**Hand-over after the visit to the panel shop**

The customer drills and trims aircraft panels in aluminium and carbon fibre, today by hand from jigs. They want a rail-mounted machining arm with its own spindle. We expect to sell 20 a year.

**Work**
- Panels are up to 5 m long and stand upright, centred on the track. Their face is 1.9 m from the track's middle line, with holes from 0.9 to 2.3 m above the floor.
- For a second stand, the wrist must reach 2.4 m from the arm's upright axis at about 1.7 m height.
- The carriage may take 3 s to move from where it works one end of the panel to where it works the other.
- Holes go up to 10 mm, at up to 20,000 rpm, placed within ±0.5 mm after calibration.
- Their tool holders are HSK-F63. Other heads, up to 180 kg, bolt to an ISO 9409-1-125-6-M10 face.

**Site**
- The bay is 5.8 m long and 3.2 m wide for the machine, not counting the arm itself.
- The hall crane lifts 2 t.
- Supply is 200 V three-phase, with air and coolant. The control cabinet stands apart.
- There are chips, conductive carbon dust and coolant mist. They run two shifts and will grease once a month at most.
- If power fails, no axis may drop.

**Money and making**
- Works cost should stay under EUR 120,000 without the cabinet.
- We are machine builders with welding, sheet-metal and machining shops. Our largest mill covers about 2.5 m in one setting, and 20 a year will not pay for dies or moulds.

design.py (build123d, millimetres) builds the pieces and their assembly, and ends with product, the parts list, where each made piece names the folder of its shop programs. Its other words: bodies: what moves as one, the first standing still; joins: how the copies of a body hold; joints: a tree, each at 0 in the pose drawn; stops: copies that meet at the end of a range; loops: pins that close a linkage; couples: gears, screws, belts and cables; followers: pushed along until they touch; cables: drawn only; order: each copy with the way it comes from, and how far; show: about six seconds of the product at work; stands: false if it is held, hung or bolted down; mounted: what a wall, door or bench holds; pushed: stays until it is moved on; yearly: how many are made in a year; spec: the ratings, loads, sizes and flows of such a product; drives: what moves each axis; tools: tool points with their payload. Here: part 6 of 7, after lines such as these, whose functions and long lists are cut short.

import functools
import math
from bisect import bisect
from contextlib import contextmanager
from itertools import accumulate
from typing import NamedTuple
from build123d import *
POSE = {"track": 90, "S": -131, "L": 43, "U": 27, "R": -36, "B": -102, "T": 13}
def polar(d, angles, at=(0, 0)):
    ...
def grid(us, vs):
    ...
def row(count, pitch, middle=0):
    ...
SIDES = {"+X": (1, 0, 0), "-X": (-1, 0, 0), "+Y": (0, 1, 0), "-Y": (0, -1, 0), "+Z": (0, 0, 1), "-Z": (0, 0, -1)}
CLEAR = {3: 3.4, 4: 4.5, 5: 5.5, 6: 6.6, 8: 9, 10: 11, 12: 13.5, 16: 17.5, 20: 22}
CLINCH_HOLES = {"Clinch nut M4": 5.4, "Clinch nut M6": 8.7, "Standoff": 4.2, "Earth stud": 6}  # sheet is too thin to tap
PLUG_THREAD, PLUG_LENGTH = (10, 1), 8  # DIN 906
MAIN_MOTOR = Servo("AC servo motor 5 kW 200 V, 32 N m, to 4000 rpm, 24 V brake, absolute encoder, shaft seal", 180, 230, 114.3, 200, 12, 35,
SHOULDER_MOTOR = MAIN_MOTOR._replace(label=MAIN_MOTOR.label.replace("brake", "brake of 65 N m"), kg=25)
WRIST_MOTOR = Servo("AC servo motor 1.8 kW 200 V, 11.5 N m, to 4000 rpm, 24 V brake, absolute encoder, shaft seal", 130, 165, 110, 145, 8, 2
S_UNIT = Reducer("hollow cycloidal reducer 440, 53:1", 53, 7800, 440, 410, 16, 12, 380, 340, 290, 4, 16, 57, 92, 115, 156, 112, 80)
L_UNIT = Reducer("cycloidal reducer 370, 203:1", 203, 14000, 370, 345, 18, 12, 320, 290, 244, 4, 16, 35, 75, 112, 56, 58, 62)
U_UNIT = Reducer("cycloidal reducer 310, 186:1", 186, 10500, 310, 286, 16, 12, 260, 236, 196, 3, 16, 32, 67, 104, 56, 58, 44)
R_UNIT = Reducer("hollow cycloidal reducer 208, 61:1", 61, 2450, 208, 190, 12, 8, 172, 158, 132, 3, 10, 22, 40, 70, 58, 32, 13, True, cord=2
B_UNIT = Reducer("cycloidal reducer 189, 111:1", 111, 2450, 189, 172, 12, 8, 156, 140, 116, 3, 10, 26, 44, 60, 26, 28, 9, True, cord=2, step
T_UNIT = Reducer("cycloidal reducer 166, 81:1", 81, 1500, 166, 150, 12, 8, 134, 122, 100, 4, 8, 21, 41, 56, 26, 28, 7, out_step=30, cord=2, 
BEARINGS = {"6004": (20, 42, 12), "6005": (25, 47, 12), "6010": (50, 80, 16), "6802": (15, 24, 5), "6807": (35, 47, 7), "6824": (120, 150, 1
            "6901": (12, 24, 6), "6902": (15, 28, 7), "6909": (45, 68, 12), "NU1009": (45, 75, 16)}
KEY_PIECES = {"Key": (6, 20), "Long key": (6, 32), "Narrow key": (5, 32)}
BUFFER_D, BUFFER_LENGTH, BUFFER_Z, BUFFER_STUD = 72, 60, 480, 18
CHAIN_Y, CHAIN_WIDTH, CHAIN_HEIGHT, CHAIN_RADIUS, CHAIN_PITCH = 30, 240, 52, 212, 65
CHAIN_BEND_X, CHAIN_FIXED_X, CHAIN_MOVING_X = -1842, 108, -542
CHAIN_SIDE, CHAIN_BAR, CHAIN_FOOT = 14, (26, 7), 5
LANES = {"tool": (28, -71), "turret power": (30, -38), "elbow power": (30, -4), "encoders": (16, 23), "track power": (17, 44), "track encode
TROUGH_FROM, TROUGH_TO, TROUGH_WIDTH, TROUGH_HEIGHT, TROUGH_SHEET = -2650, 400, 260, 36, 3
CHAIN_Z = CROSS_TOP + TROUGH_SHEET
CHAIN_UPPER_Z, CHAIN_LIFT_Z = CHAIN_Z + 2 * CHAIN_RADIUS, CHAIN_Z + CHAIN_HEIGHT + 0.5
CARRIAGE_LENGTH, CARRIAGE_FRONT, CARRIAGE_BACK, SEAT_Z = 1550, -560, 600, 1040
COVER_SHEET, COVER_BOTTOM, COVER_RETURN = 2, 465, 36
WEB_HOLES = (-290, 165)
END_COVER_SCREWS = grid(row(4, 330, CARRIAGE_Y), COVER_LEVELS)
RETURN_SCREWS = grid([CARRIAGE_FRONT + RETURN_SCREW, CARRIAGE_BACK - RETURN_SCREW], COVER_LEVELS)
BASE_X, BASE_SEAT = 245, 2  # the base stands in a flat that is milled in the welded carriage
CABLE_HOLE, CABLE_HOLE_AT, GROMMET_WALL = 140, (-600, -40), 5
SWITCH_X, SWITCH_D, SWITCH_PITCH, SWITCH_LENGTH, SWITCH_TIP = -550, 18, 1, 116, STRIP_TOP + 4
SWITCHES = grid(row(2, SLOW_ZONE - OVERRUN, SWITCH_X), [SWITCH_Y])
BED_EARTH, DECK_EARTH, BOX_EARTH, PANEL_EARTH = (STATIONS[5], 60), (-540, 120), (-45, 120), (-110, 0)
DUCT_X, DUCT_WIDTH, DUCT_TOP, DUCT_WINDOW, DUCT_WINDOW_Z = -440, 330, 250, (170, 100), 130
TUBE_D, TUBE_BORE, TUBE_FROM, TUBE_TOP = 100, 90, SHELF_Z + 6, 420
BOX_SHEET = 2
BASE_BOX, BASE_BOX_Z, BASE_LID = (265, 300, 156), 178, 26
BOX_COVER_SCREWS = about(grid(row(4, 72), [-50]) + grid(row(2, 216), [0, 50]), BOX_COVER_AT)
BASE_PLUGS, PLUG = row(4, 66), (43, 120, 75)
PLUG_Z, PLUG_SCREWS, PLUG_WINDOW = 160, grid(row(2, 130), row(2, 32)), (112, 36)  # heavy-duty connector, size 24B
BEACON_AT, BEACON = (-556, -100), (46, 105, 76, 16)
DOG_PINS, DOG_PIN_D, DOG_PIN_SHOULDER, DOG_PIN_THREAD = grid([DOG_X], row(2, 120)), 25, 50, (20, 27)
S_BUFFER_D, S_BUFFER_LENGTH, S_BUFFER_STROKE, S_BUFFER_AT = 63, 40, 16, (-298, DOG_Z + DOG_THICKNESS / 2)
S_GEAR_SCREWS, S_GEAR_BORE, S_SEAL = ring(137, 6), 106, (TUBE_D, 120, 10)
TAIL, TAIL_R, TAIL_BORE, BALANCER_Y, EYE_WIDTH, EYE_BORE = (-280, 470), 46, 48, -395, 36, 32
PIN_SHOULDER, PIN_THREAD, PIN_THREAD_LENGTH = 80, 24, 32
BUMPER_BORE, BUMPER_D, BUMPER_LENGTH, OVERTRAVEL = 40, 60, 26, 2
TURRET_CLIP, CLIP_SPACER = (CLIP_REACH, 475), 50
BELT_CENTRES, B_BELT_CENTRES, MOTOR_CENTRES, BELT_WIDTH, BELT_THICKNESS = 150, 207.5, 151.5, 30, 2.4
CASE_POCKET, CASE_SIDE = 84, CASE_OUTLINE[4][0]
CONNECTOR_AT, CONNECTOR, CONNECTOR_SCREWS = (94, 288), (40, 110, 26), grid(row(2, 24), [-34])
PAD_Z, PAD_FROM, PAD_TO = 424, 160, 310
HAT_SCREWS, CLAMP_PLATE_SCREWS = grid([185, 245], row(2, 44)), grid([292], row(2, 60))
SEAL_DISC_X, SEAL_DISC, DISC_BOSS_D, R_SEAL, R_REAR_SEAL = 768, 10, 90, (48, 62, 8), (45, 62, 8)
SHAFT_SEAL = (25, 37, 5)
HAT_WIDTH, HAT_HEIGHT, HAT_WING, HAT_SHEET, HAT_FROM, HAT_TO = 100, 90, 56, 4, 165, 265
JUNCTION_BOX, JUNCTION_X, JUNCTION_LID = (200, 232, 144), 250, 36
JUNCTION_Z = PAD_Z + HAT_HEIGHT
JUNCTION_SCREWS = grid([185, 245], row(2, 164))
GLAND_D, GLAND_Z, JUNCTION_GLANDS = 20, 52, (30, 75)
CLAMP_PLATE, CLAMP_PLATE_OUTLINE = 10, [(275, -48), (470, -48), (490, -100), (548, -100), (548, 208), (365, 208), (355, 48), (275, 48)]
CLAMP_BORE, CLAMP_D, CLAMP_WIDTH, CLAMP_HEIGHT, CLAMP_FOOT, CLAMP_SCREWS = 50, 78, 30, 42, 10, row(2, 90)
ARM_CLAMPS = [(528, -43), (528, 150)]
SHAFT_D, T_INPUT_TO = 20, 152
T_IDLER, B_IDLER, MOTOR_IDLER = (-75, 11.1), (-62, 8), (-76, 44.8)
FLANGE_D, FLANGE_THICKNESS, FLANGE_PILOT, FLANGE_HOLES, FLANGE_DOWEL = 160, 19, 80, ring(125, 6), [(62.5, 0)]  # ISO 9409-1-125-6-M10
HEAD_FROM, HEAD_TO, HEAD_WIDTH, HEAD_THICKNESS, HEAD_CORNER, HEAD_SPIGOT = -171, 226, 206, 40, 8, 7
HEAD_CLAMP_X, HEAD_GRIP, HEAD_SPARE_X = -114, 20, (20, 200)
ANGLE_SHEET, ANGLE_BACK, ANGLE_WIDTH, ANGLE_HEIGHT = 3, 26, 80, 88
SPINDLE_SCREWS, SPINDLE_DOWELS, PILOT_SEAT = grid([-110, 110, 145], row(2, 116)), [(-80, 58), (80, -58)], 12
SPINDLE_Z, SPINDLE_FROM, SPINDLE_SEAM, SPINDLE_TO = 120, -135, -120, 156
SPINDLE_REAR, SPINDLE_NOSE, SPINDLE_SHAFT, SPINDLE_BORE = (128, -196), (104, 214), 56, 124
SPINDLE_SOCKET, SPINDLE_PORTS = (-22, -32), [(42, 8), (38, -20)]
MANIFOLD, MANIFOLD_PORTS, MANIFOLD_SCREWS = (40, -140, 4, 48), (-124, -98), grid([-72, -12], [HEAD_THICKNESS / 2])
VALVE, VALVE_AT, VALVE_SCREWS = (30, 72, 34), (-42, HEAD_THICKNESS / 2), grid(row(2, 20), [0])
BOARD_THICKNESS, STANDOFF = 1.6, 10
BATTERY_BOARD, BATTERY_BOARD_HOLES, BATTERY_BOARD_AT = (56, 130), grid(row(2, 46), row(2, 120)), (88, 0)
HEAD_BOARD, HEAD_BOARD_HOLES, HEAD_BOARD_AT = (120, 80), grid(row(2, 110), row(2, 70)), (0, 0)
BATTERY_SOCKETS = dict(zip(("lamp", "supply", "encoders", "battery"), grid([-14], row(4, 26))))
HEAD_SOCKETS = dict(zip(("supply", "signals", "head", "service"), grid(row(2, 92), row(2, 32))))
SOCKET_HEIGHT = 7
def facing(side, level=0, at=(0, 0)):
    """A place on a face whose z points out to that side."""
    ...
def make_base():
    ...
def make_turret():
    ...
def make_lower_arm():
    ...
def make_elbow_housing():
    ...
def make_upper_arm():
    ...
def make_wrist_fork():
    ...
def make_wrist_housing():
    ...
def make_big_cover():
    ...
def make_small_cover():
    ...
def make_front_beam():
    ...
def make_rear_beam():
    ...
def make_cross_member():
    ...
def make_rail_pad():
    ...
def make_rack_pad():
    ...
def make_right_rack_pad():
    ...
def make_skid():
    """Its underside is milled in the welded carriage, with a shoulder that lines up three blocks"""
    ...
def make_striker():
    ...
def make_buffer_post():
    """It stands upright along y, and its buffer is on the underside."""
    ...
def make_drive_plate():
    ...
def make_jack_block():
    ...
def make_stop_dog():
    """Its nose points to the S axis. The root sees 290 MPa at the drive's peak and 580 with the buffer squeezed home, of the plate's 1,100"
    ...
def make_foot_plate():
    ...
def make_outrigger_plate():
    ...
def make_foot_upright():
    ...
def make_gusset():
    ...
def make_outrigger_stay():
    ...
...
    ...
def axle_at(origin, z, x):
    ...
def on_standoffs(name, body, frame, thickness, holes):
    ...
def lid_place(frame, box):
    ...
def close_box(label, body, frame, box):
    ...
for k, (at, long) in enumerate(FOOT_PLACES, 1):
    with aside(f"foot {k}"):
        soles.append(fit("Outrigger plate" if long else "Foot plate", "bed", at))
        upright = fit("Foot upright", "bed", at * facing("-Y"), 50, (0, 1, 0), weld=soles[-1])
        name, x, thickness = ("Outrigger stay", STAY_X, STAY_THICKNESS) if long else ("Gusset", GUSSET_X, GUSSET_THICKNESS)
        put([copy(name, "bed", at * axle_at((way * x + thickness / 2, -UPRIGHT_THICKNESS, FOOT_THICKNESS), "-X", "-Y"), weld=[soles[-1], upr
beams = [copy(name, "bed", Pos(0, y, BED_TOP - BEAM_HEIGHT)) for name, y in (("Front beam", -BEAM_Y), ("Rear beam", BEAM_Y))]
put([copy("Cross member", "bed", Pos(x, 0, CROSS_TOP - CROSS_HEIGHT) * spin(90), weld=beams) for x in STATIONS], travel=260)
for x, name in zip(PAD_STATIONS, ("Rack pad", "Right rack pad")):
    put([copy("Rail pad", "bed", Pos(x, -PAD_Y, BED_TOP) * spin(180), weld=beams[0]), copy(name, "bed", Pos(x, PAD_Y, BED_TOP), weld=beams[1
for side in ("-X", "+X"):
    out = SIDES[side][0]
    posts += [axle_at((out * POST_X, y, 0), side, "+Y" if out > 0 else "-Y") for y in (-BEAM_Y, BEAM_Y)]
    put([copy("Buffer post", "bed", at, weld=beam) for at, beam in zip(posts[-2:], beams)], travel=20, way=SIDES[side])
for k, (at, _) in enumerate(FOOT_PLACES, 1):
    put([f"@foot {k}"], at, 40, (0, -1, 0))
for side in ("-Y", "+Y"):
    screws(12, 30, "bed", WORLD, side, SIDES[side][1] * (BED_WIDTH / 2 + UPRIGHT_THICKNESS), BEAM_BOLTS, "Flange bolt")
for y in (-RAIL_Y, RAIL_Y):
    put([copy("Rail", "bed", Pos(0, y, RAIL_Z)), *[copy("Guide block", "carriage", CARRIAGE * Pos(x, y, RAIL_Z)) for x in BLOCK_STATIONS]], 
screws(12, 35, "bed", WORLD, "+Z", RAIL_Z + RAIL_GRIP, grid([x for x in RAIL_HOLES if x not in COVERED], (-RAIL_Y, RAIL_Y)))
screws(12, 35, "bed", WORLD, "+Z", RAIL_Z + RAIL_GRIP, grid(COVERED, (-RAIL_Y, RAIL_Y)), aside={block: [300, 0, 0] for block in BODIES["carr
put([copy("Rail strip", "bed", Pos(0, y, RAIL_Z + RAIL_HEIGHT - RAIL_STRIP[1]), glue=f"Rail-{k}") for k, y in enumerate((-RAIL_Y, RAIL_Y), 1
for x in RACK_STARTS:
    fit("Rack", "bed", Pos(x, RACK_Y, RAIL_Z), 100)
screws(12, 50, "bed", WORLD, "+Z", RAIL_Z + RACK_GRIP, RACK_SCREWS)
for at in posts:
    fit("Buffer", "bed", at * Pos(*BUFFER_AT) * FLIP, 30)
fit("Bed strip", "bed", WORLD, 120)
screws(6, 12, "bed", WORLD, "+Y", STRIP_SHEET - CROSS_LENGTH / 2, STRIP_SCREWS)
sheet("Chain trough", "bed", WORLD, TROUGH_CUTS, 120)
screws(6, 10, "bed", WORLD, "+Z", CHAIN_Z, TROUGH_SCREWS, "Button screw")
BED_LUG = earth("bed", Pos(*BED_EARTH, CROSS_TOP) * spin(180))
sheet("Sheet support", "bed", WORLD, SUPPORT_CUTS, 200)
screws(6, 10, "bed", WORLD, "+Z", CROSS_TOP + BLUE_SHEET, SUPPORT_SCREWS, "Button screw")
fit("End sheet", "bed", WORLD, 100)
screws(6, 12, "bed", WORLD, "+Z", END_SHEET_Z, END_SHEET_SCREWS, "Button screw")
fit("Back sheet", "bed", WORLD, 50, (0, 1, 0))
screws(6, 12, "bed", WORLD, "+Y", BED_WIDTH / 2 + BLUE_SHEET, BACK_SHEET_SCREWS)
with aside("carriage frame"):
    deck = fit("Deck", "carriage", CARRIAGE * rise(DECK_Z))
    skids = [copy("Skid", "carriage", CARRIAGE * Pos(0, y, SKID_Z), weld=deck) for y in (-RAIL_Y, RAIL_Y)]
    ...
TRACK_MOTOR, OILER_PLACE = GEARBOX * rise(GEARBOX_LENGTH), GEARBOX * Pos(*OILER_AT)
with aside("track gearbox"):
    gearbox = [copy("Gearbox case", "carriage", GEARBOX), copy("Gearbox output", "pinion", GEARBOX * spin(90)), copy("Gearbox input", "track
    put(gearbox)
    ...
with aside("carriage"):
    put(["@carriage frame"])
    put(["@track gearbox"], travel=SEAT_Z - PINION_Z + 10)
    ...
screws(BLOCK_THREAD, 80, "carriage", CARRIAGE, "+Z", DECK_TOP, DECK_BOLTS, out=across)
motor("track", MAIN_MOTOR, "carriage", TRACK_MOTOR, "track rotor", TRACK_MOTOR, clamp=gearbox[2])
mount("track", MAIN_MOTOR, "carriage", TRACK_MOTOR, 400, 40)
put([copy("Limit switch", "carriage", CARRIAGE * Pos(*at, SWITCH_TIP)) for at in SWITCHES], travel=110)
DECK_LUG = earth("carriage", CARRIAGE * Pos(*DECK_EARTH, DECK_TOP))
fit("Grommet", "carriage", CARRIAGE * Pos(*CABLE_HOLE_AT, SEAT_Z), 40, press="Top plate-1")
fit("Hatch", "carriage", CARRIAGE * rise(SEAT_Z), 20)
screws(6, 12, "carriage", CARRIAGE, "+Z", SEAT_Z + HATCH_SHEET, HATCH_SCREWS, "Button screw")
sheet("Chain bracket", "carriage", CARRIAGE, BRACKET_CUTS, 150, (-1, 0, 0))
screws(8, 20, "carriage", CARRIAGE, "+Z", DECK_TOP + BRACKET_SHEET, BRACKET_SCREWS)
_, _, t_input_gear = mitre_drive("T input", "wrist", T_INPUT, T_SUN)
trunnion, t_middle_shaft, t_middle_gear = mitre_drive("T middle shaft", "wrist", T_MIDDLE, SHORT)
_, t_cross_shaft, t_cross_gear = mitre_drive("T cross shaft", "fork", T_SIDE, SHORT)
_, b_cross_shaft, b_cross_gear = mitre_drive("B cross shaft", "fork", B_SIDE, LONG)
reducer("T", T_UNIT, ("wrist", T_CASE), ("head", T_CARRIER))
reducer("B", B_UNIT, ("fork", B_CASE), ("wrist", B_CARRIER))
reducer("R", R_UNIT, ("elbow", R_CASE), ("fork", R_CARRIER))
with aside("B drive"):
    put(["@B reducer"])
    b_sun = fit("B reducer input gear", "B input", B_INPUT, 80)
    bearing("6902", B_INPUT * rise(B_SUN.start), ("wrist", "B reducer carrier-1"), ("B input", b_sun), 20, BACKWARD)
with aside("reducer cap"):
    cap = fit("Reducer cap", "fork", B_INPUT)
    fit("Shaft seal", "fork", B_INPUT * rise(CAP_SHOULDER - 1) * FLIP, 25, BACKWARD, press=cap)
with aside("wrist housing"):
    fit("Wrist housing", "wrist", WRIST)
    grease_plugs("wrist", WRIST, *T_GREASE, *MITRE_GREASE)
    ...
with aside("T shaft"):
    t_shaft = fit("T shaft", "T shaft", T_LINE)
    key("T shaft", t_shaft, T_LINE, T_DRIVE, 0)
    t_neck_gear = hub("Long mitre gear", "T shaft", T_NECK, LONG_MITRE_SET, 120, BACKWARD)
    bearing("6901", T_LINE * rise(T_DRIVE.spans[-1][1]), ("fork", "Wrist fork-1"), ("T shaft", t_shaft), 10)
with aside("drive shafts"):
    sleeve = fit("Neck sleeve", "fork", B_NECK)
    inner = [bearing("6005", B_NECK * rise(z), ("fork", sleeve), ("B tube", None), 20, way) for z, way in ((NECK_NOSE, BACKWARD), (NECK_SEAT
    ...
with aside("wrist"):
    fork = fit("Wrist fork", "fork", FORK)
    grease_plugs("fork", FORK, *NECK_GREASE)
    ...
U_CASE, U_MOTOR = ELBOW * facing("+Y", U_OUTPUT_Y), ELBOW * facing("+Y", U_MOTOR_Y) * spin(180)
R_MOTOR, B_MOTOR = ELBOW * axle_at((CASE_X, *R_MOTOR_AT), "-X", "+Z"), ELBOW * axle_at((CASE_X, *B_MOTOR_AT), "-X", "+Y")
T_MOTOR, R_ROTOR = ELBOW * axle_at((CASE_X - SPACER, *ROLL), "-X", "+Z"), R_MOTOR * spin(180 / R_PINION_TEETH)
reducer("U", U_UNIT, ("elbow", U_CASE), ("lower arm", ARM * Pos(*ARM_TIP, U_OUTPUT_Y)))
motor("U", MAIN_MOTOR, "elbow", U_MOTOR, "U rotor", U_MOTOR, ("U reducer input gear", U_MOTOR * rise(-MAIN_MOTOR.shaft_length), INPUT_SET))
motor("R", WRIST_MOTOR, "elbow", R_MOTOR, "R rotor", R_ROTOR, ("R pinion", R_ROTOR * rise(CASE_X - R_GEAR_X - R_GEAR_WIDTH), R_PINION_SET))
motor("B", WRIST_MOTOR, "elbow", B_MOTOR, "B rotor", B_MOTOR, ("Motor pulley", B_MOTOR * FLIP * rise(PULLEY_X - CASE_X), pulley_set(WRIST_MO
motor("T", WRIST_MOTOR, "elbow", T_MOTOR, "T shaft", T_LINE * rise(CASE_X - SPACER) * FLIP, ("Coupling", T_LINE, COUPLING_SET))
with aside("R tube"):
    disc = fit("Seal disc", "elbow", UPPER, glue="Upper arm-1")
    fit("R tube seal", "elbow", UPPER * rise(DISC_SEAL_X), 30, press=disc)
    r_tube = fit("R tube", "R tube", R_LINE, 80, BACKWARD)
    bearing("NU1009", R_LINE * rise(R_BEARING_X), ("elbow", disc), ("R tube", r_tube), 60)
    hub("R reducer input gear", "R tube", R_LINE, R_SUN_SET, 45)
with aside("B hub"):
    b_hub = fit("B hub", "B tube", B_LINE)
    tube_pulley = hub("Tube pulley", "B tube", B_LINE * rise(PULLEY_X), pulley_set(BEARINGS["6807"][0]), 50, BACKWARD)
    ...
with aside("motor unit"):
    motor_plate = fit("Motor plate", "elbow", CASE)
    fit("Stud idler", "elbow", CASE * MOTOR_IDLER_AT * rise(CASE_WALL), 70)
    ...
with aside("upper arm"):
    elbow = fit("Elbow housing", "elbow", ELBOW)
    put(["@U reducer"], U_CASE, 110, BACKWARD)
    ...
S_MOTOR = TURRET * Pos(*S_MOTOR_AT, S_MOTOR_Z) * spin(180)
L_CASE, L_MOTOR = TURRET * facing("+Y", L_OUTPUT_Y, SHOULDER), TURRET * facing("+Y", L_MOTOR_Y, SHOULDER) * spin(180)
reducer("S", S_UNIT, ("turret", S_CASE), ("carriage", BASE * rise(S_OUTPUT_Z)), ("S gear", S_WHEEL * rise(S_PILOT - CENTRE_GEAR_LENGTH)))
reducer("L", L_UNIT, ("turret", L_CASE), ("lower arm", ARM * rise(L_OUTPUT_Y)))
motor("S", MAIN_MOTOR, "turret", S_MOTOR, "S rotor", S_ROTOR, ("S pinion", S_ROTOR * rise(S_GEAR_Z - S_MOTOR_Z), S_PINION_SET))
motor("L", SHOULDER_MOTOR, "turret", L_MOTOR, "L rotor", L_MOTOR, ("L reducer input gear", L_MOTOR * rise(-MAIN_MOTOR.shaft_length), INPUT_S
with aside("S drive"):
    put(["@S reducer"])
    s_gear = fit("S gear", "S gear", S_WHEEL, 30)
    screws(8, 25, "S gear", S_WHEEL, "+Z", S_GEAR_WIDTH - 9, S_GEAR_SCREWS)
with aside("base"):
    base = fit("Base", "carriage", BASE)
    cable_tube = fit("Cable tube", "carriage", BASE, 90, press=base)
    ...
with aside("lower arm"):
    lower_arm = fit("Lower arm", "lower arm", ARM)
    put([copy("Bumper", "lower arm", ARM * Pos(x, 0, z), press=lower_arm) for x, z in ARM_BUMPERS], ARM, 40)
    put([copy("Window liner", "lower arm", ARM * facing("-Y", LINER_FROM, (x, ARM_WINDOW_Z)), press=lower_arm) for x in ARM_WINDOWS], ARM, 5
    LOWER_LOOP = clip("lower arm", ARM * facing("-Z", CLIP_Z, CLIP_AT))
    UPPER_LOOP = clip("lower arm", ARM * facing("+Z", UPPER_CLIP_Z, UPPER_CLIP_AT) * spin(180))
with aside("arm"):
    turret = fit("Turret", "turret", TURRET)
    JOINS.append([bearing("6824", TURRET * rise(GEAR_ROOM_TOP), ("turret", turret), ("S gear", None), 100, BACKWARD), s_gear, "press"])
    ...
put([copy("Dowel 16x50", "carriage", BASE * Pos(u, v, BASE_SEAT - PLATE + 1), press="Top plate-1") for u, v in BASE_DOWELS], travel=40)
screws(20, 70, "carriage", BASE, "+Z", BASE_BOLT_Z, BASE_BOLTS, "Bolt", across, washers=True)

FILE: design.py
# ---------------------------------------------------------------- head

with aside("head plate"):
    head_plate = fit("Head plate", "head", HEAD_FRAME)
    fit("Pilot ring", "head", HEAD_FRAME, 20, BACKWARD, press=head_plate)
    put([copy("Dowel 8x20", "head", HEAD_FRAME * Pos(*at, HEAD_THICKNESS - 10), press=head_plate) for at in SPINDLE_DOWELS], HEAD_FRAME, 20)
    fit("Dowel 10x30", "head", HEAD_FRAME * Pos(*FLANGE_DOWEL[0], -10), 30, BACKWARD, press=head_plate)
put(["@head plate"], HEAD_FRAME, 30)
screws(10, 40, "head", HEAD_FRAME, "+Z", HEAD_GRIP, FLANGE_HOLES, washers=True)
SPINDLE = HEAD_FRAME * SPINDLE_AXIS
put([copy("Spindle body", "head", HEAD_FRAME), copy("Spindle cartridge", "head", SPINDLE), copy("Spindle shaft", "spindle", SPINDLE)], HEAD_FRAME, 30)
screws(10, 60, "head", HEAD_FRAME, "-Z", 0, SPINDLE_SCREWS, out=outward, washers=True)
chuck = fit("Chuck", "spindle", SPINDLE, 40, press="Spindle shaft-1")  # the spindle's sprung drawbar pulls it into its taper, and air lets it go
fit("Cutter", "spindle", SPINDLE, 50, press=chuck)  # the nut closes a collet on it, and both are drawn as one with the holder
MANIFOLD_FRAME = HEAD_FRAME * facing("+X", MANIFOLD_FROM)
fit("Manifold", "head", MANIFOLD_FRAME, 40, BACKWARD)
screws(8, 45, "head", MANIFOLD_FRAME, "-Z", 9, MANIFOLD_SCREWS)
for side, level, ports in (("-Z", 0, OUTLETS), ("-Y", MANIFOLD_BACK, INLETS)):
    put([copy("Hose fitting", "head", MANIFOLD_FRAME * facing(side, level, at)) for at in ports], MANIFOLD_FRAME, 15, SIDES[side])
fit("Release valve", "head", MANIFOLD_FRAME * facing("-Z", 0, VALVE_AT), 20)
screws(4, 45, "head", MANIFOLD_FRAME, "-Z", -VALVE[2], VALVE_HOLES)
for side in ("-Y", "+Y"):
    at = HEAD_FRAME * axle_at((HEAD_CLAMP_X, SIDES[side][1] * HEAD_WIDTH / 2, HEAD_THICKNESS / 2), side, "+Z")
    fit("Clamp angle", "head", at, 20)
    fit("Conduit clamp", "head", at * rise(ANGLE_SHEET), 90)
    screws(6, 25, "head", at, "+Z", ANGLE_SHEET + CLAMP_FOOT, grid([0], CLAMP_SCREWS))

# ---------------------------------------------------------------- boxes, clamps, chain and covers

fit("Clamp plate", "elbow", ELBOW * rise(PAD_Z), 30)
screws(8, 25, "elbow", ELBOW, "+Z", PAD_Z + CLAMP_PLATE, CLAMP_PLATE_SCREWS)

for x, y in ARM_CLAMPS:
    at = ELBOW * Pos(x, y, PAD_Z + CLAMP_PLATE)
    fit("Conduit clamp", "elbow", at, 20)
    screws(6, 20, "elbow", at, "+Z", CLAMP_FOOT, grid([0], CLAMP_SCREWS))
ARM_CONNECTOR = ELBOW * facing("+Y", CASE_SIDE, CONNECTOR_AT) * spin(180)
fit("Round connector", "elbow", ARM_CONNECTOR, 20)
screws(5, 12, "elbow", ARM_CONNECTOR, "+Z", 4, CONNECTOR_SCREWS)
sheet("Junction bracket", "elbow", ELBOW, HAT_CUTS, 30)
screws(8, 16, "elbow", ELBOW, "+Z", PAD_Z + HAT_SHEET, HAT_SCREWS)
JUNCTION = ELBOW * Pos(JUNCTION_X, 0, JUNCTION_Z)
sheet("Junction box", "elbow", JUNCTION, JUNCTION_BOX_CUTS, 30)
screws(6, 10, "elbow", ELBOW, "+Z", JUNCTION_Z + BOX_SHEET, JUNCTION_SCREWS, "Button screw")
for side in ("-X", "+X"):
    glands = [JUNCTION * facing(side, SIDES[side][0] * JUNCTION_BOX[0] / 2, at) for at in GLAND_HOLES]
    put([copy("Gland", "elbow", at) for at in glands], glands[0], 20)
    put([copy("Gland nut", "elbow", at * rise(-BOX_SHEET - 5)) for at in glands], path=[heading(glands[0], (0, 0, -12)), heading(JUNCTION, (0, 0, 130))])
on_standoffs("Head board", "elbow", JUNCTION * Pos(*HEAD_BOARD_AT), BOARD_THICKNESS, HEAD_BOARD_HOLES)
close_box(copy("Junction lid", "elbow", lid_place(JUNCTION, JUNCTION_BOX)), "elbow", JUNCTION, JUNCTION_BOX)

CONNECTOR_BOX = BASE * axle_at((DUCT_X, 0, BASE_BOX_Z), "-X", "+Z")
PANEL = CONNECTOR_BOX * rise(BASE_BOX[2] + BOX_SHEET)
sheet("Connector box", "carriage", CONNECTOR_BOX, BASE_BOX_CUTS, 30)
screws(6, 12, "carriage", CONNECTOR_BOX, "+Z", BOX_SHEET, BOX_FLOOR_SCREWS)
BOX_LUG = earth("carriage", CONNECTOR_BOX * Pos(*BOX_EARTH, BOX_SHEET), stud=True)
on_standoffs("Battery board", "carriage", CONNECTOR_BOX * Pos(*BATTERY_BOARD_AT), BOARD_THICKNESS, BATTERY_BOARD_HOLES)
on_standoffs("Battery", "carriage", CONNECTOR_BOX * Pos(*BATTERY_AT), 3, BATTERY_SCREWS)
at = CONNECTOR_BOX * axle_at((BASE_BOX[0] / 2, BEACON_AT[1], DUCT_X - BEACON_AT[0] - 22), "+X", "+Z")
fit("Beacon", "carriage", at, 20)
screws(4, 8, "carriage", at, "+Z", 4, grid(row(2, 62), [0]), "Button screw")
fit("Box cover", "carriage", CONNECTOR_BOX * facing("-Y", -BASE_BOX[1] / 2), 20)
screws(4, 8, "carriage", CONNECTOR_BOX, "-Y", -BASE_BOX[1] / 2 - BOX_SHEET, BOX_COVER_SCREWS, "Button screw")
with aside("connector panel"):
    clinch("Connector panel", "carriage", lid_place(CONNECTOR_BOX, BASE_BOX), PANEL_CUTS)
    PANEL_LUG = earth("carriage", lid_place(CONNECTOR_BOX, BASE_BOX) * Pos(*PANEL_EARTH, BOX_SHEET), stud=True)
close_box("@connector panel", "carriage", CONNECTOR_BOX, BASE_BOX)
put([copy("Plug", "carriage", PANEL * Pos(*at)) for at in PANEL_PLUGS], PANEL, 20)
screws(4, 10, "carriage", PANEL, "+Z", 5, PANEL_SCREWS, "Button screw")

put([copy("Lower chain run", "bed", Pos(0, CHAIN_Y)), copy("Upper chain run", "carriage", Pos(0, CHAIN_Y))], in_place="threaded")
screws(6, 12, "bed", WORLD, "+Z", CHAIN_Z + CHAIN_FOOT, CHAIN_FIXED_SCREWS, "Button screw", lambda u, v: [(-1200, 0), (0, -900)], 130)
screws(6, 16, "carriage", CARRIAGE, "+Z", CHAIN_UPPER_Z + CHAIN_FOOT, CHAIN_MOVING_SCREWS, "Button screw", lambda u, v: [(-400, 0)], 80)
for name, side in (("Chain cover", "-X"), ("End cover", "+X")):
    out = SIDES[side][0]
    put([copy(name, "carriage", CARRIAGE * facing("+X", out * CARRIAGE_LENGTH / 2 - COVER_SHEET * (out > 0)))], path=[[5 * out, 0, 0], [0, 0, 600]])
    screws(6, 12, "carriage", CARRIAGE, side, out * CARRIAGE_LENGTH / 2, END_COVER_SCREWS, "Button screw")
for at in (Pos(0, CARRIAGE_FRONT), Pos(0, CARRIAGE_BACK) * spin(180)):
    fit("Side cover", "carriage", CARRIAGE * at, 60, (0, -1, 0))
for side in ("-X", "+X"):
    screws(6, 12, "carriage", CARRIAGE, side, SIDES[side][0] * CARRIAGE_LENGTH / 2, RETURN_SCREWS, "Button screw")


# ================================================================ cables and hoses

def way(body, frame, *points):
    return [(body, (frame * Pos(*p)).position) for p in points]


def tangents(route):
    """At each point, the direction of the arc through it and its neighbours."""
    steps = [(b - a) / (b - a).length ** 2 for (_, a), (_, b) in zip(route, route[1:])]
    return [v.normalized() for v in (steps[0], *(m + n for m, n in zip(steps, steps[1:])), steps[-1])]


def cable(d, route, finish="black rubber"):
    return {"d": d, "finish": finish, "through": [[body, [round(v, 1) for v in at], [round(v, 3) for v in along]] for (body, at), along in zip(route, tangents(route))]}


def strand(route, angle):
    """The way of one lead that is tied to the outside of a bundle."""
    side, places = Vector(0, 1, 0), []
    for (body, at), along in zip(route, tangents(route)):
        side = (side - along * side.dot(along)).normalized()
        places.append((body, at + (side * math.cos(math.radians(angle)) + along.cross(side) * math.sin(math.radians(angle))) * BUNDLE_R))
    return places


def motor_socket(body, at, servo, encoder):
    """The last straight of a lead into a motor's power or encoder socket."""
    x, z = (servo.cap / 2 + 32, servo.length + servo.cap_length / 2) if encoder else (servo.square / 2 + 28, sum(motor_zones(servo)[1]) / 2)
    return way(body, at, (x + 20, 0, z), (x, 0, z))


def board_socket(body, frame, at, socket):
    z = STANDOFF + BOARD_THICKNESS + SOCKET_HEIGHT
    return way(body, frame * Pos(*at) * Pos(*socket), (0, 0, z + 12), (0, 0, z))


def from_chain(lane):
    at = CHAIN_MOVING_X - POSE["track"], CHAIN_Y + LANES[lane][1], CHAIN_UPPER_Z + CHAIN_HEIGHT / 2
    return way("carriage", CARRIAGE * Pos(*at), (0, 0, 0), (20, 0, 0), (45, 0, 0))


def from_plug(lane):
    return way("carriage", BASE * Pos(DUCT_X - BASE_BOX[2] - BOX_SHEET, PLUG_OF[lane], PLUG_Z), (0, 0, 0), (15, 0, 0))


def to_lug(body, at):
    return way(body, at * Pos(*LUG_END), (20, 0, 2), (0, 0, 0))


def through_clip(body, loop):
    return way(body, loop, (-12, 0, 0), (12, 0, 0))


def through_gland(side, y):
    """From the outside in."""
    return way("elbow", JUNCTION * facing(side, SIDES[side][0] * JUNCTION_BOX[0] / 2, (y, GLAND_Z)), (0, 0, 40), (0, 0, 20), (0, 0, -15))


BUNDLE_R, POWER_D, WRIST_POWER_D, SIGNAL_D, HOSE_D, SERVICE_D, TIE_D = 23, 17, 12, 6, 12, 12, 4
PLUG_OF = dict(zip(("tool", "turret power", "elbow power", "encoders"), BASE_PLUGS))
# The arm's harness: up the S axis, over the shoulder, through the lower arm and round the back of the elbow
IN_BASE = (way("carriage", BASE, (-430, 0, 130), (-340, 0, 96)) + through_clip("carriage", BASE_LOOP) + way("carriage", BASE, (-105, 0, 79), (-36, 0, 116), (-2, 0, 187), (0, 0, 240))
           + way("turret", TURRET, (0, 0, 400)) + through_clip("turret", TURRET_LOOP)[::-1])
# The loop over the shoulder is 985 long between its clips, and takes 895 at the end of L's range
IN_ARM = (way("turret", TURRET, (-24, -5, 623), (-98, -71, 718), (-120, -199, 758), (-32, -300, 776), (100, -312, 813)) + way("lower arm", ARM, (103, -251, -312)) + through_clip("lower arm", LOWER_LOOP)
          + way("lower arm", ARM, (376, -227, -276), (477, -163, -231), (507, -109, -216), (555, -41, -224), (663, 28, -218), (788, -26, -219), (832, -104, -221), (881, -186, -205))
          + through_clip("lower arm", UPPER_LOOP)[::-1])
# The loop between two clips is 730 long, and takes 600 at the end of U's range
U_LOOP = (way("lower arm", ARM, (1074, -209, -208), (1156, -225, -239), (1228, -291, -232)) + way("elbow", ELBOW, (-372, -153, -90), (-341, -32, -120), (-267, 29, -63))
          + through_clip("elbow", ELBOW_LOOP)[::-1])
ARCH = way("elbow", ELBOW, (-258, 52, 108), (-274, 86, 197), (-250, 96, 290), (-190, 96, 345))
HARNESS = IN_BASE + IN_ARM + U_LOOP + ARCH
AT_TURRET, AT_ELBOW = len(IN_BASE), len(IN_BASE + IN_ARM + U_LOOP)
# motor: its body, place and size, where its two leads leave the harness, and their ways from there
MOTOR_LEADS = {
    "S": ("turret", S_MOTOR, MAIN_MOTOR, AT_TURRET, [(-42, 49, 579), (-108, 115, 582), (-295, 178, 560), (-370, 63, 558)], [(-20, 40, 575), (-70, 92, 614), (-253, 96, 614), (-310, 39, 614)]),
    "L": ("turret", L_MOTOR, MAIN_MOTOR, AT_TURRET, [(49, 34, 592), (115, 66, 640)], [(40, 50, 580), (110, 118, 642)]),
    "U": ("elbow", U_MOTOR, MAIN_MOTOR, AT_ELBOW, [(-287, 40, 102), (-341, 112, 110), (-335, 162, 29), (-246, 142, -25)], [(-250, 75, 85), (-255, 150, 70), (-195, 170, 5)]),
    "B": ("elbow", B_MOTOR, WRIST_MOTOR, AT_ELBOW + 2, [(-253, 129, 250), (-188, 223, 238), (-100, 239, 183)], [(-254, 128, 222), (-194, 184, 202), (-135, 196, 175)]),
    "T": ("elbow", T_MOTOR, WRIST_MOTOR, AT_ELBOW + 3, [(-250, 65, 388), (-206, 25, 469), (-144, 4, 456)], [(-240, 47, 373), (-219, 18, 425), (-187, 4, 422)]),
    "R": ("elbow", R_MOTOR, WRIST_MOTOR, AT_ELBOW + 3, [(-231, 29, 399), (-178, -68, 471), (-95, -126, 465)], [(-240, 20, 385), (-195, -70, 432), (-138, -129, 428)]),
}
CABLES = []
for k, (body, at, servo, leaves, *tails) in enumerate(MOTOR_LEADS.values()):
    for encoder, tail in enumerate(tails):
        d = SIGNAL_D if encoder else POWER_D if servo is MAIN_MOTOR else WRIST_POWER_D
        CABLES.append(cable(d, from_plug("encoders" if encoder else f"{body} power") + strand(HARNESS, 60 * k + 30 * encoder)[:leaves]
                            + way(body, TURRET if body == "turret" else ELBOW, *tail) + motor_socket(body, at, servo, encoder)))

# from the chain to the base's plugs, and to the track's motor and switches
TO_PLUG, TO_TRACK_MOTOR = {}, {}
for lane, y in zip(PLUG_OF, row(4, 32, CABLE_HOLE_AT[1])):
    x, z = BASE_X + DUCT_X - BASE_BOX[2] - BOX_SHEET - PLUG[2] - 26, SEAT_Z - BASE_SEAT + PLUG_Z - 18
    TO_PLUG[lane] = way("carriage", CARRIAGE, (-546, y + 10, 936), (-586, y + 3, 970), (CABLE_HOLE_AT[0], y, SEAT_Z - 15),
                        (-590, y + 0.35 * (PLUG_OF[lane] - y), z - 66), (-540, y + 0.8 * (PLUG_OF[lane] - y), z - 10), (x - 15, PLUG_OF[lane], z), (x, PLUG_OF[lane], z))
    CABLES.append(cable(LANES[lane][0], from_chain(lane) + way("carriage", CARRIAGE, (-517, y + 42, 789), (-491, y + 30, 853), (-506, y + 20, 902)) + TO_PLUG[lane]))
for encoder, lane in enumerate(("track power", "track encoder")):
    TO_TRACK_MOTOR[lane] = (way("carriage", CARRIAGE * rise(22 * encoder), (WEB_HOLES[0] + 14, 168, 772), (-250, 245, 825 + 30 * encoder), (-295, 286, 864 + 37 * encoder))
                            + motor_socket("carriage", TRACK_MOTOR, MAIN_MOTOR, encoder))
    CABLES.append(cable(LANES[lane][0], from_chain(lane) + way("carriage", CARRIAGE, (-400, 87, 766 + 22 * encoder)) + TO_TRACK_MOTOR[lane]))
# the battery's pair for the track's encoder, which comes back out of the base's plug
CABLES.append(cable(4, TO_PLUG["encoders"][::-1] + way("carriage", CARRIAGE, (-460, 45, 880), (-360, 95, 815)) + TO_TRACK_MOTOR["track encoder"]))
for (x, y), bow in zip(SWITCHES, ([(-520, 70, 735), (-510, -20, 700), (-570, -105, 670), (-665, -130, 625)], [(-500, 75, 745), (-430, -10, 700), (-403, -100, 630)])):
    CABLES.append(cable(LANES["limits"][0], from_chain("limits") + way("carriage", CARRIAGE, *bow) + way("carriage", CARRIAGE * Pos(x, y, SWITCH_TIP + SWITCH_LENGTH), (0, 0, 25), (0, 0, 0))))

# in the connector box
for socket, route in (("supply", from_plug("tool")), ("encoders", from_plug("encoders")), ("battery", way("carriage", CONNECTOR_BOX, (BATTERY_AT[0], 24, STANDOFF + BATTERY[2]), (BATTERY_AT[0], 26, 44), (52, 35, 56))),
                      ("lamp", way("carriage", CONNECTOR_BOX * Pos(BASE_BOX[0] / 2, BEACON_AT[1], DUCT_X - BEACON_AT[0] - 22), (0, 0, 0), (-20, 0, 0)))):
    CABLES.append(cable(4, route + board_socket("carriage", CONNECTOR_BOX, BATTERY_BOARD_AT, BATTERY_SOCKETS[socket])))

# protective earth of bed, carriage, connector box and its panel; each motor and the spindle have theirs in their power lead
EARTH_D, EARTH_Y = LANES["earth"][0], CHAIN_Y + LANES["earth"][1]
for route in (way("bed", Pos(0, EARTH_Y, CHAIN_Z + CHAIN_HEIGHT / 2), (CHAIN_FIXED_X + 70, 0, 0), (TROUGH_TO, 0, -10), (800, -30, -18)) + to_lug("bed", BED_LUG),
              from_chain("earth") + way("carriage", CARRIAGE, (-520, 105, 720), (-470, 118, 600), (-468, 120, 545)) + to_lug("carriage", DECK_LUG),
              from_plug("elbow power") + way("carriage", CONNECTOR_BOX, (5, 60, 95), (30, 112, 45)) + to_lug("carriage", BOX_LUG),
              from_plug("turret power") + way("carriage", CONNECTOR_BOX, (-22, -25, 115), (-32, -5, 138)) + to_lug("carriage", PANEL_LUG)):
    CABLES.append(cable(EARTH_D, route, "#8fb31d plastic"))

# the spindle's lead and hoses: in the middle of the harness, then in a sleeve along the elbow and in a conduit to the head
CLAMP_AT = ELBOW * Pos(*ARM_CLAMPS[1], PAD_Z + CLAMP_PLATE + CLAMP_HEIGHT)
HEAD_CLAMP = HEAD_FRAME * Pos(HEAD_CLAMP_X, HEAD_WIDTH / 2 + ANGLE_SHEET + CLAMP_HEIGHT, HEAD_THICKNESS / 2)
SLEEVE = ARCH[-1:] + way("elbow", ELBOW, (-130, 96, 376), (30, 96, 415), (119, 96, 434), (257, 96, 460), (400, 135, 472)) + way("elbow", CLAMP_AT, (-50, 0, 0), (-20, 0, 0))
CONDUIT = (way("elbow", CLAMP_AT, (-20, 0, 0), (20, 0, 0)) + way("elbow", ELBOW, (640, 160, 425), (735, 185, 340), (859, 225, 250), (1000, 240, 175), (1130, 215, 100), (1222, 140, 20), (1236, 24, -44))
           + way("fork", FORK, (-70, 143, -306), (-176, 58, -275), (-218, -74, -190), (-195, -170, -50)) + way("head", HEAD_CLAMP, (-8, 15, -95), (0, 0, -25), (0, 0, 22)))
CABLES += [cable(LANES["tool"][0], from_plug("tool") + HARNESS), cable(CLAMP_BORE, SLEEVE, "#a8845c fabric"), cable(CLAMP_BORE, CONDUIT, "black plastic")]

# two ties round the sleeve
for (body, at), along in list(zip(SLEEVE, tangents(SLEEVE)))[1:3]:
    CABLES.append(cable(TIE_D, way(body, Plane(at, z_dir=along).location, *polar(CLAMP_BORE + TIE_D, range(0, 361, 30))), "#d8c24a plastic"))

# at the junction box
HEAD_BOARD_ENDS = {name: board_socket("elbow", JUNCTION, HEAD_BOARD_AT, at) for name, at in HEAD_SOCKETS.items()}
for socket, y, angle in zip(("supply", "signals"), JUNCTION_GLANDS, (15, 75)):
    CABLES.append(cable(SIGNAL_D, from_plug("tool") + strand(HARNESS, angle) + way("elbow", ELBOW, (-110, y, 430), (-30, y, 530)) + through_gland("-X", y) + HEAD_BOARD_ENDS[socket]))
CABLES.append(cable(SIGNAL_D + 2, CONDUIT[:1] + way("elbow", ELBOW, (475, 120, 500), (440, 60, 550)) + through_gland("+X", JUNCTION_GLANDS[0]) + HEAD_BOARD_ENDS["head"]))
CABLES.append(cable(SERVICE_D, way("elbow", ARM_CONNECTOR * rise(CONNECTOR[2]), (-CONNECTOR[1] / 2, 0, 0), (-CONNECTOR[1] / 2 - 30, 0, 0))
                    + way("elbow", ELBOW, (260, 176, 312), (365, 215, 349), (452, 238, 425), (486, 175, 520), (450, 100, 558)) + through_gland("+X", JUNCTION_GLANDS[1])[1:] + HEAD_BOARD_ENDS["service"]))
CABLES.append(cable(SERVICE_D, way("elbow", ARM_CONNECTOR * rise(CONNECTOR[2]), (CONNECTOR[1] / 2, 0, 0), (CONNECTOR[1] / 2 + 25, 0, 0)) + way("elbow", ELBOW, (-60, 165, 270), (-160, 150, 240), (-245, 128, 185)) + ARCH[1::-1]))

# on the head
FROM_CONDUIT = way("head", HEAD_CLAMP, (0, 0, 22), (0, 0, 30), (-24, -3, 76))
SOCKET_AT = Pos(SPINDLE_REAR[1] - 50, SPINDLE_SOCKET[0], SPINDLE_SOCKET[1] + SPINDLE_Z)
CABLES.append(cable(14, FROM_CONDUIT + way("head", HEAD_FRAME, (-200, 128, 122), (-280, 85, 132), (-322, 25, 118), (-300, -16, 94)) + way("head", HEAD_FRAME * SOCKET_AT, (-15, 0, 0), (0, 0, 0)), "#5a4a3c rubber"))
for k, ((y, z), port) in enumerate(zip(SPINDLE_PORTS, MANIFOLD_PORTS)):
    loop = [(-300 + 10 * k, 22 - 4 * k, 92 - 18 * k), (-360 + 22 * k, -25 + 2 * k, 66 - 12 * k), (-362 + 24 * k, -80 + 14 * k, 42 - 5 * k), (-310 + 12 * k, port + 4, 23)]
    CABLES.append(cable(HOSE_D, way("head", HEAD_FRAME, (SPINDLE_REAR[1] - 24, y, z + SPINDLE_Z), (SPINDLE_REAR[1] - 40, y, z + SPINDLE_Z), *loop,
                                    (MANIFOLD_FROM - 50, port, HEAD_THICKNESS / 2), (MANIFOLD_FROM - 34, port, HEAD_THICKNESS / 2)), "white plastic"))
    inlet = MANIFOLD_FROM + INLETS[k][1], port
    CABLES.append(cable(HOSE_D, CONDUIT[-4:-2] + way("head", HEAD_FRAME, (-165, 120, -45 - 14 * k), (-190, 20, -80 - 14 * k), (-188, port + 50, -100), (*inlet, -56), (*inlet, MANIFOLD_BACK - 34)), "white plastic"))
VALVE_END = MANIFOLD_FROM - VALVE[2]
CABLES += [cable(4, FROM_CONDUIT + way("head", HEAD_FRAME, (-205, 95, 70), (-285, 30, 35), (-305, -5, 22), (VALVE_END - 42, -17, 20), (VALVE_END - 30, -17, 20))),
           cable(6, FROM_CONDUIT + way("head", HEAD_FRAME, (-195, 100, 62), (-228, 50, 28), (VALVE_END + 16, 10, 20), (VALVE_END + 16, -6, 20))),
           cable(6, way("head", HEAD_FRAME, (VALVE_END, -68, 20), (VALVE_END - 15, -68, 20), (-305, -58, 50), (-300, -25, 118), (SPINDLE_REAR[1] - 62, 0, SPINDLE_Z), (SPINDLE_REAR[1] - 46, 0, SPINDLE_Z)))]

if __name__ == "__main__":
    assembly = Compound(children=[
        *[at * make_foot_plate() for at in PLACES["Foot plate"]],  # Foot plate
        *[at * make_foot_upright() for at in PLACES["Foot upright"]],  # Foot upright
        *[at * make_gusset() for at in PLACES["Gusset"]],  # Gusset
        *[at * make_outrigger_plate() for at in PLACES["Outrigger plate"]],  # Outrigger plate
        *[at * make_outrigger_stay() for at in PLACES["Outrigger stay"]],  # Outrigger stay
        *[at * make_front_beam() for at in PLACES["Front beam"]],  # Front beam
        *[at * make_rear_beam() for at in PLACES["Rear beam"]],  # Rear beam
        *[at * make_cross_member() for at in PLACES["Cross member"]],  # Cross member
        *[at * make_rail_pad() for at in PLACES["Rail pad"]],  # Rail pad
        *[at * make_rack_pad() for at in PLACES["Rack pad"]],  # Rack pad
        *[at * make_right_rack_pad() for at in PLACES["Right rack pad"]],  # Right rack pad
        *[at * make_buffer_post() for at in PLACES["Buffer post"]],  # Buffer post
        *[at * make_rail() for at in PLACES["Rail"]],  # Rail

        *[at * make_rail_strip() for at in PLACES["Rail strip"]],  # Rail strip
        *[at * make_guide_block() for at in PLACES["Guide block"]],  # Guide block
        *[at * make_rack() for at in PLACES["Rack"]],  # Rack
        *[at * make_buffer(BUFFER_D, BUFFER_LENGTH, 12) for at in PLACES["Buffer"]],  # Buffer
        *[at * make_bed_strip() for at in PLACES["Bed strip"]],  # Bed strip
        *[at * make_chain_trough() for at in PLACES["Chain trough"]],  # Chain trough
        *[at * make_clinch_nut(6, 11, 4) for at in PLACES["Clinch nut M6"]],  # Clinch nut M6
        *[at * make_earth_lug() for at in PLACES["Earth lug"]],  # Earth lug
        *[at * make_sheet_support() for at in PLACES["Sheet support"]],  # Sheet support
        *[at * make_end_sheet() for at in PLACES["End sheet"]],  # End sheet
        *[at * make_back_sheet() for at in PLACES["Back sheet"]],  # Back sheet
        *[at * make_deck() for at in PLACES["Deck"]],  # Deck
        *[at * make_skid() for at in PLACES["Skid"]],  # Skid
        *[at * make_striker() for at in PLACES["Striker"]],  # Striker
        *[at * make_jack_block() for at in PLACES["Jack block"]],  # Jack block
        *[at * make_web() for at in PLACES["Web"]],  # Web
        *[at * make_rib() for at in PLACES["Rib"]],  # Rib
        *[at * make_top_plate() for at in PLACES["Top plate"]],  # Top plate
        *[at * make_hatch() for at in PLACES["Hatch"]],  # Hatch
        *[at * make_gearbox_case() for at in PLACES["Gearbox case"]],  # Gearbox case
        *[at * make_gearbox_output() for at in PLACES["Gearbox output"]],  # Gearbox output
        *[at * make_gearbox_input() for at in PLACES["Gearbox input"]],  # Gearbox input
        *[at * make_drive_plate() for at in PLACES["Drive plate"]],  # Drive plate
        *[at * make_track_pinion() for at in PLACES["Track pinion"]],  # Track pinion
        *[at * make_motor_frame(MAIN_MOTOR) for at in PLACES["Main motor frame"]],  # Main motor frame
        *[at * make_motor_stator(MAIN_MOTOR) for at in PLACES["Main motor stator"]],  # Main motor stator
        *[at * make_motor_brake(MAIN_MOTOR) for at in PLACES["Main motor brake"]],  # Main motor brake
        *[at * make_motor_encoder(MAIN_MOTOR) for at in PLACES["Main motor encoder"]],  # Main motor encoder
        *[at * make_motor_rotor(MAIN_MOTOR) for at in PLACES["Main motor rotor"]],  # Main motor rotor
        *[at * make_limit_switch() for at in PLACES["Limit switch"]],  # Limit switch
        *[at * make_oiler() for at in PLACES["Rack oiler"]],  # Rack oiler
        *[at * make_oiler_axle() for at in PLACES["Oiler axle"]],  # Oiler axle
        *[at * make_felt_pinion() for at in PLACES["Felt pinion"]],  # Felt pinion
        *[at * make_grommet(CABLE_HOLE) for at in PLACES["Grommet"]],  # Grommet
        *[at * make_chain_bracket() for at in PLACES["Chain bracket"]],  # Chain bracket
        *[at * make_cartridge() for at in PLACES["Cartridge"]],  # Cartridge
        *[at * make_long_cartridge() for at in PLACES["Long cartridge"]],  # Long cartridge
        *[at * make_lip_seal(*SHAFT_SEAL) for at in PLACES["Shaft seal"]],  # Shaft seal
        *[at * make_bearing("6004", outer=True) for at in PLACES["Bearing 6004 outer ring"]],  # Bearing 6004 outer ring
        *[at * make_bearing("6004", outer=False) for at in PLACES["Bearing 6004 inner ring"]],  # Bearing 6004 inner ring
        *[at * make_long_shaft() for at in PLACES["Long shaft"]],  # Long shaft
        *[at * make_key(*KEY_PIECES["Key"]) for at in PLACES["Key"]],  # Key
        *[at * make_key(*KEY_PIECES["Long key"]) for at in PLACES["Long key"]],  # Long key
        *[at * make_key(*KEY_PIECES["Narrow key"]) for at in PLACES["Narrow key"]],  # Narrow key
        *[at * make_mitre_gear() for at in PLACES["Mitre gear"]],  # Mitre gear
        *[at * make_short_shaft() for at in PLACES["Short shaft"]],  # Short shaft
        *[at * make_reducer_case(T_UNIT) for at in PLACES["T reducer case"]],  # T reducer case
        *[at * make_reducer_carrier(T_UNIT) for at in PLACES["T reducer carrier"]],  # T reducer carrier
        *[at * make_lip_seal(*seal_sizes(T_UNIT)) for at in PLACES["T lip seal"]],  # T lip seal
        *[at * make_o_ring(T_UNIT) for at in PLACES["T O-ring"]],  # T O-ring
        *[at * make_reducer_case(B_UNIT) for at in PLACES["B reducer case"]],  # B reducer case
        *[at * make_reducer_carrier(B_UNIT) for at in PLACES["B reducer carrier"]],  # B reducer carrier
        *[at * make_input_shaft(B_SUN) for at in PLACES["B reducer input gear"]],  # B reducer input gear
        *[at * make_lip_seal(*seal_sizes(B_UNIT)) for at in PLACES["B lip seal"]],  # B lip seal
        *[at * make_o_ring(B_UNIT) for at in PLACES["B O-ring"]],  # B O-ring
        *[at * make_reducer_case(R_UNIT) for at in PLACES["R reducer case"]],  # R reducer case
        *[at * make_reducer_carrier(R_UNIT) for at in PLACES["R reducer carrier"]],  # R reducer carrier
        *[at * make_lip_seal(*seal_sizes(R_UNIT)) for at in PLACES["R lip seal"]],  # R lip seal
        *[at * make_o_ring(R_UNIT) for at in PLACES["R O-ring"]],  # R O-ring
        *[at * make_input_shaft(T_SUN) for at in PLACES["T reducer input gear"]],  # T reducer input gear
        *[at * make_wrist_housing() for at in PLACES["Wrist housing"]],  # Wrist housing
        *[at * make_set_screw(PLUG_THREAD[0], PLUG_LENGTH) for at in PLACES["Grease plug"]],  # Grease plug
        *[at * make_tool_flange() for at in PLACES["Tool flange"]],  # Tool flange
        *[at * make_neck_sleeve() for at in PLACES["Neck sleeve"]],  # Neck sleeve
        *[at * make_bearing("6005", outer=True) for at in PLACES["Bearing 6005 outer ring"]],  # Bearing 6005 outer ring
        *[at * make_bearing("6005", outer=False) for at in PLACES["Bearing 6005 inner ring"]],  # Bearing 6005 inner ring
        *[at * make_b_tube() for at in PLACES["B tube"]],  # B tube
        *[at * make_b_tube_tail() for at in PLACES["B tube tail"]],  # B tube tail
        *[at * make_tube_mitre_gear() for at in PLACES["Tube mitre gear"]],  # Tube mitre gear
        *[at * make_t_shaft() for at in PLACES["T shaft"]],  # T shaft
        *[at * make_long_mitre_gear() for at in PLACES["Long mitre gear"]],  # Long mitre gear
        *[at * make_bearing("6901", outer=True) for at in PLACES["Bearing 6901 outer ring"]],  # Bearing 6901 outer ring
        *[at * make_bearing("6901", outer=False) for at in PLACES["Bearing 6901 inner ring"]],  # Bearing 6901 inner ring
        *[at * make_bearing("6902", outer=True) for at in PLACES["Bearing 6902 outer ring"]],  # Bearing 6902 outer ring
        *[at * make_bearing("6902", outer=False) for at in PLACES["Bearing 6902 inner ring"]],  # Bearing 6902 inner ring
        *[at * make_bearing("6802", outer=True) for at in PLACES["Bearing 6802 outer ring"]],  # Bearing 6802 outer ring
        *[at * make_bearing("6802", outer=False) for at in PLACES["Bearing 6802 inner ring"]],  # Bearing 6802 inner ring
        *[at * make_r_tube() for at in PLACES["R tube"]],  # R tube
        *[at * make_bearing("NU1009", outer=True) for at in PLACES["Bearing NU1009 outer ring"]],  # Bearing NU1009 outer ring
        *[at * make_bearing("NU1009", outer=False) for at in PLACES["Bearing NU1009 inner ring"]],  # Bearing NU1009 inner ring
        *[at * make_splined_input_gear() for at in PLACES["R reducer input gear"]],  # R reducer input gear
        *[at * make_wrist_fork() for at in PLACES["Wrist fork"]],  # Wrist fork
        *[at * make_reducer_cap() for at in PLACES["Reducer cap"]],  # Reducer cap
        *[at * make_bearing("6010", outer=True) for at in PLACES["Bearing 6010 outer ring"]],  # Bearing 6010 outer ring
        *[at * make_bearing("6010", outer=False) for at in PLACES["Bearing 6010 inner ring"]],  # Bearing 6010 inner ring
        *[at * make_pulley(SHAFT_D, KEY_PIECES["Long key"][0]) for at in PLACES["Pulley"]],  # Pulley
        *[at * make_belt(B_BELT_CENTRES, B_IDLER) for at in PLACES["Long belt"]],  # Long belt
        *[at * make_belt(BELT_CENTRES, T_IDLER) for at in PLACES["Short belt"]],  # Short belt
        *[at * make_idler() for at in PLACES["Idler"]],  # Idler
        *[at * make_big_cover() for at in PLACES["Big cover"]],  # Big cover
        *[at * make_small_cover() for at in PLACES["Small cover"]],  # Small cover
        *[at * make_reducer_case(U_UNIT) for at in PLACES["U reducer case"]],  # U reducer case
        *[at * make_reducer_carrier(U_UNIT) for at in PLACES["U reducer carrier"]],  # U reducer carrier
        *[at * make_lip_seal(*seal_sizes(U_UNIT)) for at in PLACES["U lip seal"]],  # U lip seal
        *[at * make_o_ring(U_UNIT) for at in PLACES["U O-ring"]],  # U O-ring
        *[at * make_input_gear(U_UNIT) for at in PLACES["U reducer input gear"]],  # U reducer input gear
        *[at * make_motor_frame(WRIST_MOTOR) for at in PLACES["Wrist motor frame"]],  # Wrist motor frame
        *[at * make_motor_stator(WRIST_MOTOR) for at in PLACES["Wrist motor stator"]],  # Wrist motor stator
        *[at * make_motor_brake(WRIST_MOTOR) for at in PLACES["Wrist motor brake"]],  # Wrist motor brake
        *[at * make_motor_encoder(WRIST_MOTOR) for at in PLACES["Wrist motor encoder"]],  # Wrist motor encoder
        *[at * make_motor_rotor(WRIST_MOTOR) for at in PLACES["Wrist motor rotor"]],  # Wrist motor rotor
        *[at * make_r_pinion() for at in PLACES["R pinion"]],  # R pinion
        *[at * make_pulley(WRIST_MOTOR.shaft, WRIST_MOTOR.key) for at in PLACES["Motor pulley"]],  # Motor pulley
        *[at * make_elbow_housing() for at in PLACES["Elbow housing"]],  # Elbow housing
        *[at * make_upper_arm() for at in PLACES["Upper arm"]],  # Upper arm
        *[at * make_seal_disc() for at in PLACES["Seal disc"]],  # Seal disc
        *[at * make_lip_seal(*R_SEAL) for at in PLACES["R tube seal"]],  # R tube seal
        *[at * make_bearing("6909", outer=True) for at in PLACES["Bearing 6909 outer ring"]],  # Bearing 6909 outer ring
        *[at * make_bearing("6909", outer=False) for at in PLACES["Bearing 6909 inner ring"]],  # Bearing 6909 inner ring
        *[at * make_r_gear() for at in PLACES["R gear"]],  # R gear
        *[at * make_bearing_cover() for at in PLACES["Bearing cover"]],  # Bearing cover
        *[at * make_lip_seal(*R_REAR_SEAL) for at in PLACES["R rear seal"]],  # R rear seal
        *[at * make_partition() for at in PLACES["Partition"]],  # Partition
        *[at * make_pulley(BEARINGS["6807"][0]) for at in PLACES["Tube pulley"]],  # Tube pulley
        *[at * make_b_hub() for at in PLACES["B hub"]],  # B hub
        *[at * make_bearing("6807", outer=True) for at in PLACES["Bearing 6807 outer ring"]],  # Bearing 6807 outer ring
        *[at * make_bearing("6807", outer=False) for at in PLACES["Bearing 6807 inner ring"]],  # Bearing 6807 inner ring
        *[at * make_coupling() for at in PLACES["Coupling"]],  # Coupling
        *[at * make_motor_plate() for at in PLACES["Motor plate"]],  # Motor plate
        *[at * make_stud_idler() for at in PLACES["Stud idler"]],  # Stud idler
        *[at * make_belt(MOTOR_CENTRES, MOTOR_IDLER) for at in PLACES["Motor belt"]],  # Motor belt
        *[at * make_motor_spacer() for at in PLACES["Motor spacer"]],  # Motor spacer
        *[at * make_reducer_case(S_UNIT) for at in PLACES["S reducer case"]],  # S reducer case
        *[at * make_reducer_carrier(S_UNIT) for at in PLACES["S reducer carrier"]],  # S reducer carrier
        *[at * make_centre_gear() for at in PLACES["S reducer input gear"]],  # S reducer input gear
        *[at * make_lip_seal(*seal_sizes(S_UNIT)) for at in PLACES["S lip seal"]],  # S lip seal
        *[at * make_o_ring(S_UNIT) for at in PLACES["S O-ring"]],  # S O-ring
        *[at * make_reducer_case(L_UNIT) for at in PLACES["L reducer case"]],  # L reducer case
        *[at * make_reducer_carrier(L_UNIT) for at in PLACES["L reducer carrier"]],  # L reducer carrier
        *[at * make_lip_seal(*seal_sizes(L_UNIT)) for at in PLACES["L lip seal"]],  # L lip seal
        *[at * make_o_ring(L_UNIT) for at in PLACES["L O-ring"]],  # L O-ring
        *[at * make_s_pinion() for at in PLACES["S pinion"]],  # S pinion
        *[at * make_motor_frame(SHOULDER_MOTOR) for at in PLACES["Shoulder motor frame"]],  # Shoulder motor frame
        *[at * make_motor_stator(SHOULDER_MOTOR) for at in PLACES["Shoulder motor stator"]],  # Shoulder motor stator
        *[at * make_motor_brake(SHOULDER_MOTOR) for at in PLACES["Shoulder motor brake"]],  # Shoulder motor brake
        *[at * make_motor_encoder(SHOULDER_MOTOR) for at in PLACES["Shoulder motor encoder"]],  # Shoulder motor encoder
        *[at * make_motor_rotor(SHOULDER_MOTOR) for at in PLACES["Shoulder motor rotor"]],  # Shoulder motor rotor
        *[at * make_input_gear(L_UNIT) for at in PLACES["L reducer input gear"]],  # L reducer input gear
        *[at * make_s_gear() for at in PLACES["S gear"]],  # S gear
        *[at * make_base() for at in PLACES["Base"]],  # Base
        *[at * make_cable_tube() for at in PLACES["Cable tube"]],  # Cable tube
        *[at * make_grommet(TUBE_BORE) for at in PLACES["Tube guard"]],  # Tube guard
        *[at * make_stop_dog() for at in PLACES["Stop dog"]],  # Stop dog
        *[at * make_buffer(S_BUFFER_D, S_BUFFER_LENGTH, 2) for at in PLACES["S buffer"]],  # S buffer
        *[at * make_shoulder_screw(DOG_PIN_D, DOG_PIN_SHOULDER, *DOG_PIN_THREAD, 36, 16) for at in PLACES["Dog screw"]],  # Dog screw
        *[at * make_turret() for at in PLACES["Turret"]],  # Turret
        *[at * make_bearing("6824", outer=True) for at in PLACES["Bearing 6824 outer ring"]],  # Bearing 6824 outer ring
        *[at * make_bearing("6824", outer=False) for at in PLACES["Bearing 6824 inner ring"]],  # Bearing 6824 inner ring
        *[at * make_lip_seal(*S_SEAL) for at in PLACES["Tube seal"]],  # Tube seal
        *[at * make_motor_guard() for at in PLACES["Motor guard"]],  # Motor guard
        *[at * make_lower_arm() for at in PLACES["Lower arm"]],  # Lower arm
        *[at * make_harness_clip() for at in PLACES["Harness clip"]],  # Harness clip
        *[at * make_sleeve(CLEAR[8], 24, CLIP_SPACER) for at in PLACES["Clip spacer"]],  # Clip spacer
        *[at * make_window_liner() for at in PLACES["Window liner"]],  # Window liner
        *[at * make_sleeve(BUMPER_BORE - 0.6, BUMPER_D, BUMPER_LENGTH) for at in PLACES["Bumper"]],  # Bumper
        *[at * make_balancer_cylinder() for at in PLACES["Balancer cylinder"]],  # Balancer cylinder
        *[at * make_balancer_rod() for at in PLACES["Balancer rod"]],  # Balancer rod
        *[at * make_shoulder_screw(EYE_BORE, PIN_SHOULDER, PIN_THREAD, PIN_THREAD_LENGTH, 45, 20) for at in PLACES["Shoulder screw"]],  # Shoulder screw
        *[at * make_head_plate() for at in PLACES["Head plate"]],  # Head plate
        *[at * make_pilot_ring() for at in PLACES["Pilot ring"]],  # Pilot ring
        *[at * make_spindle_body() for at in PLACES["Spindle body"]],  # Spindle body
        *[at * make_spindle_cartridge() for at in PLACES["Spindle cartridge"]],  # Spindle cartridge
        *[at * make_spindle_shaft() for at in PLACES["Spindle shaft"]],  # Spindle shaft
        *[at * make_chuck() for at in PLACES["Chuck"]],  # Chuck
        *[at * make_cutter() for at in PLACES["Cutter"]],  # Cutter
        *[at * make_manifold() for at in PLACES["Manifold"]],  # Manifold
        *[at * make_fitting() for at in PLACES["Hose fitting"]],  # Hose fitting
        *[at * make_valve() for at in PLACES["Release valve"]],  # Release valve
        *[at * make_clamp_angle() for at in PLACES["Clamp angle"]],  # Clamp angle
        *[at * make_conduit_clamp() for at in PLACES["Conduit clamp"]],  # Conduit clamp
        *[at * make_clamp_plate() for at in PLACES["Clamp plate"]],  # Clamp plate
        *[at * make_round_connector() for at in PLACES["Round connector"]],  # Round connector
        *[at * make_junction_bracket() for at in PLACES["Junction bracket"]],  # Junction bracket
        *[at * make_junction_box() for at in PLACES["Junction box"]],  # Junction box
        *[at * make_clinch_nut(4, 7.9, 2) for at in PLACES["Clinch nut M4"]],  # Clinch nut M4
        *[at * make_sleeve(3, CLINCH_HOLES["Standoff"], STANDOFF) for at in PLACES["Standoff"]],  # Standoff
        *[at * make_gland() for at in PLACES["Gland"]],  # Gland
        *[at * make_gland_nut() for at in PLACES["Gland nut"]],  # Gland nut
        *[at * make_head_board() for at in PLACES["Head board"]],  # Head board
        *[at * make_junction_lid() for at in PLACES["Junction lid"]],  # Junction lid
        *[at * make_connector_box() for at in PLACES["Connector box"]],  # Connector box
        *[at * make_box_cover() for at in PLACES["Box cover"]],  # Box cover
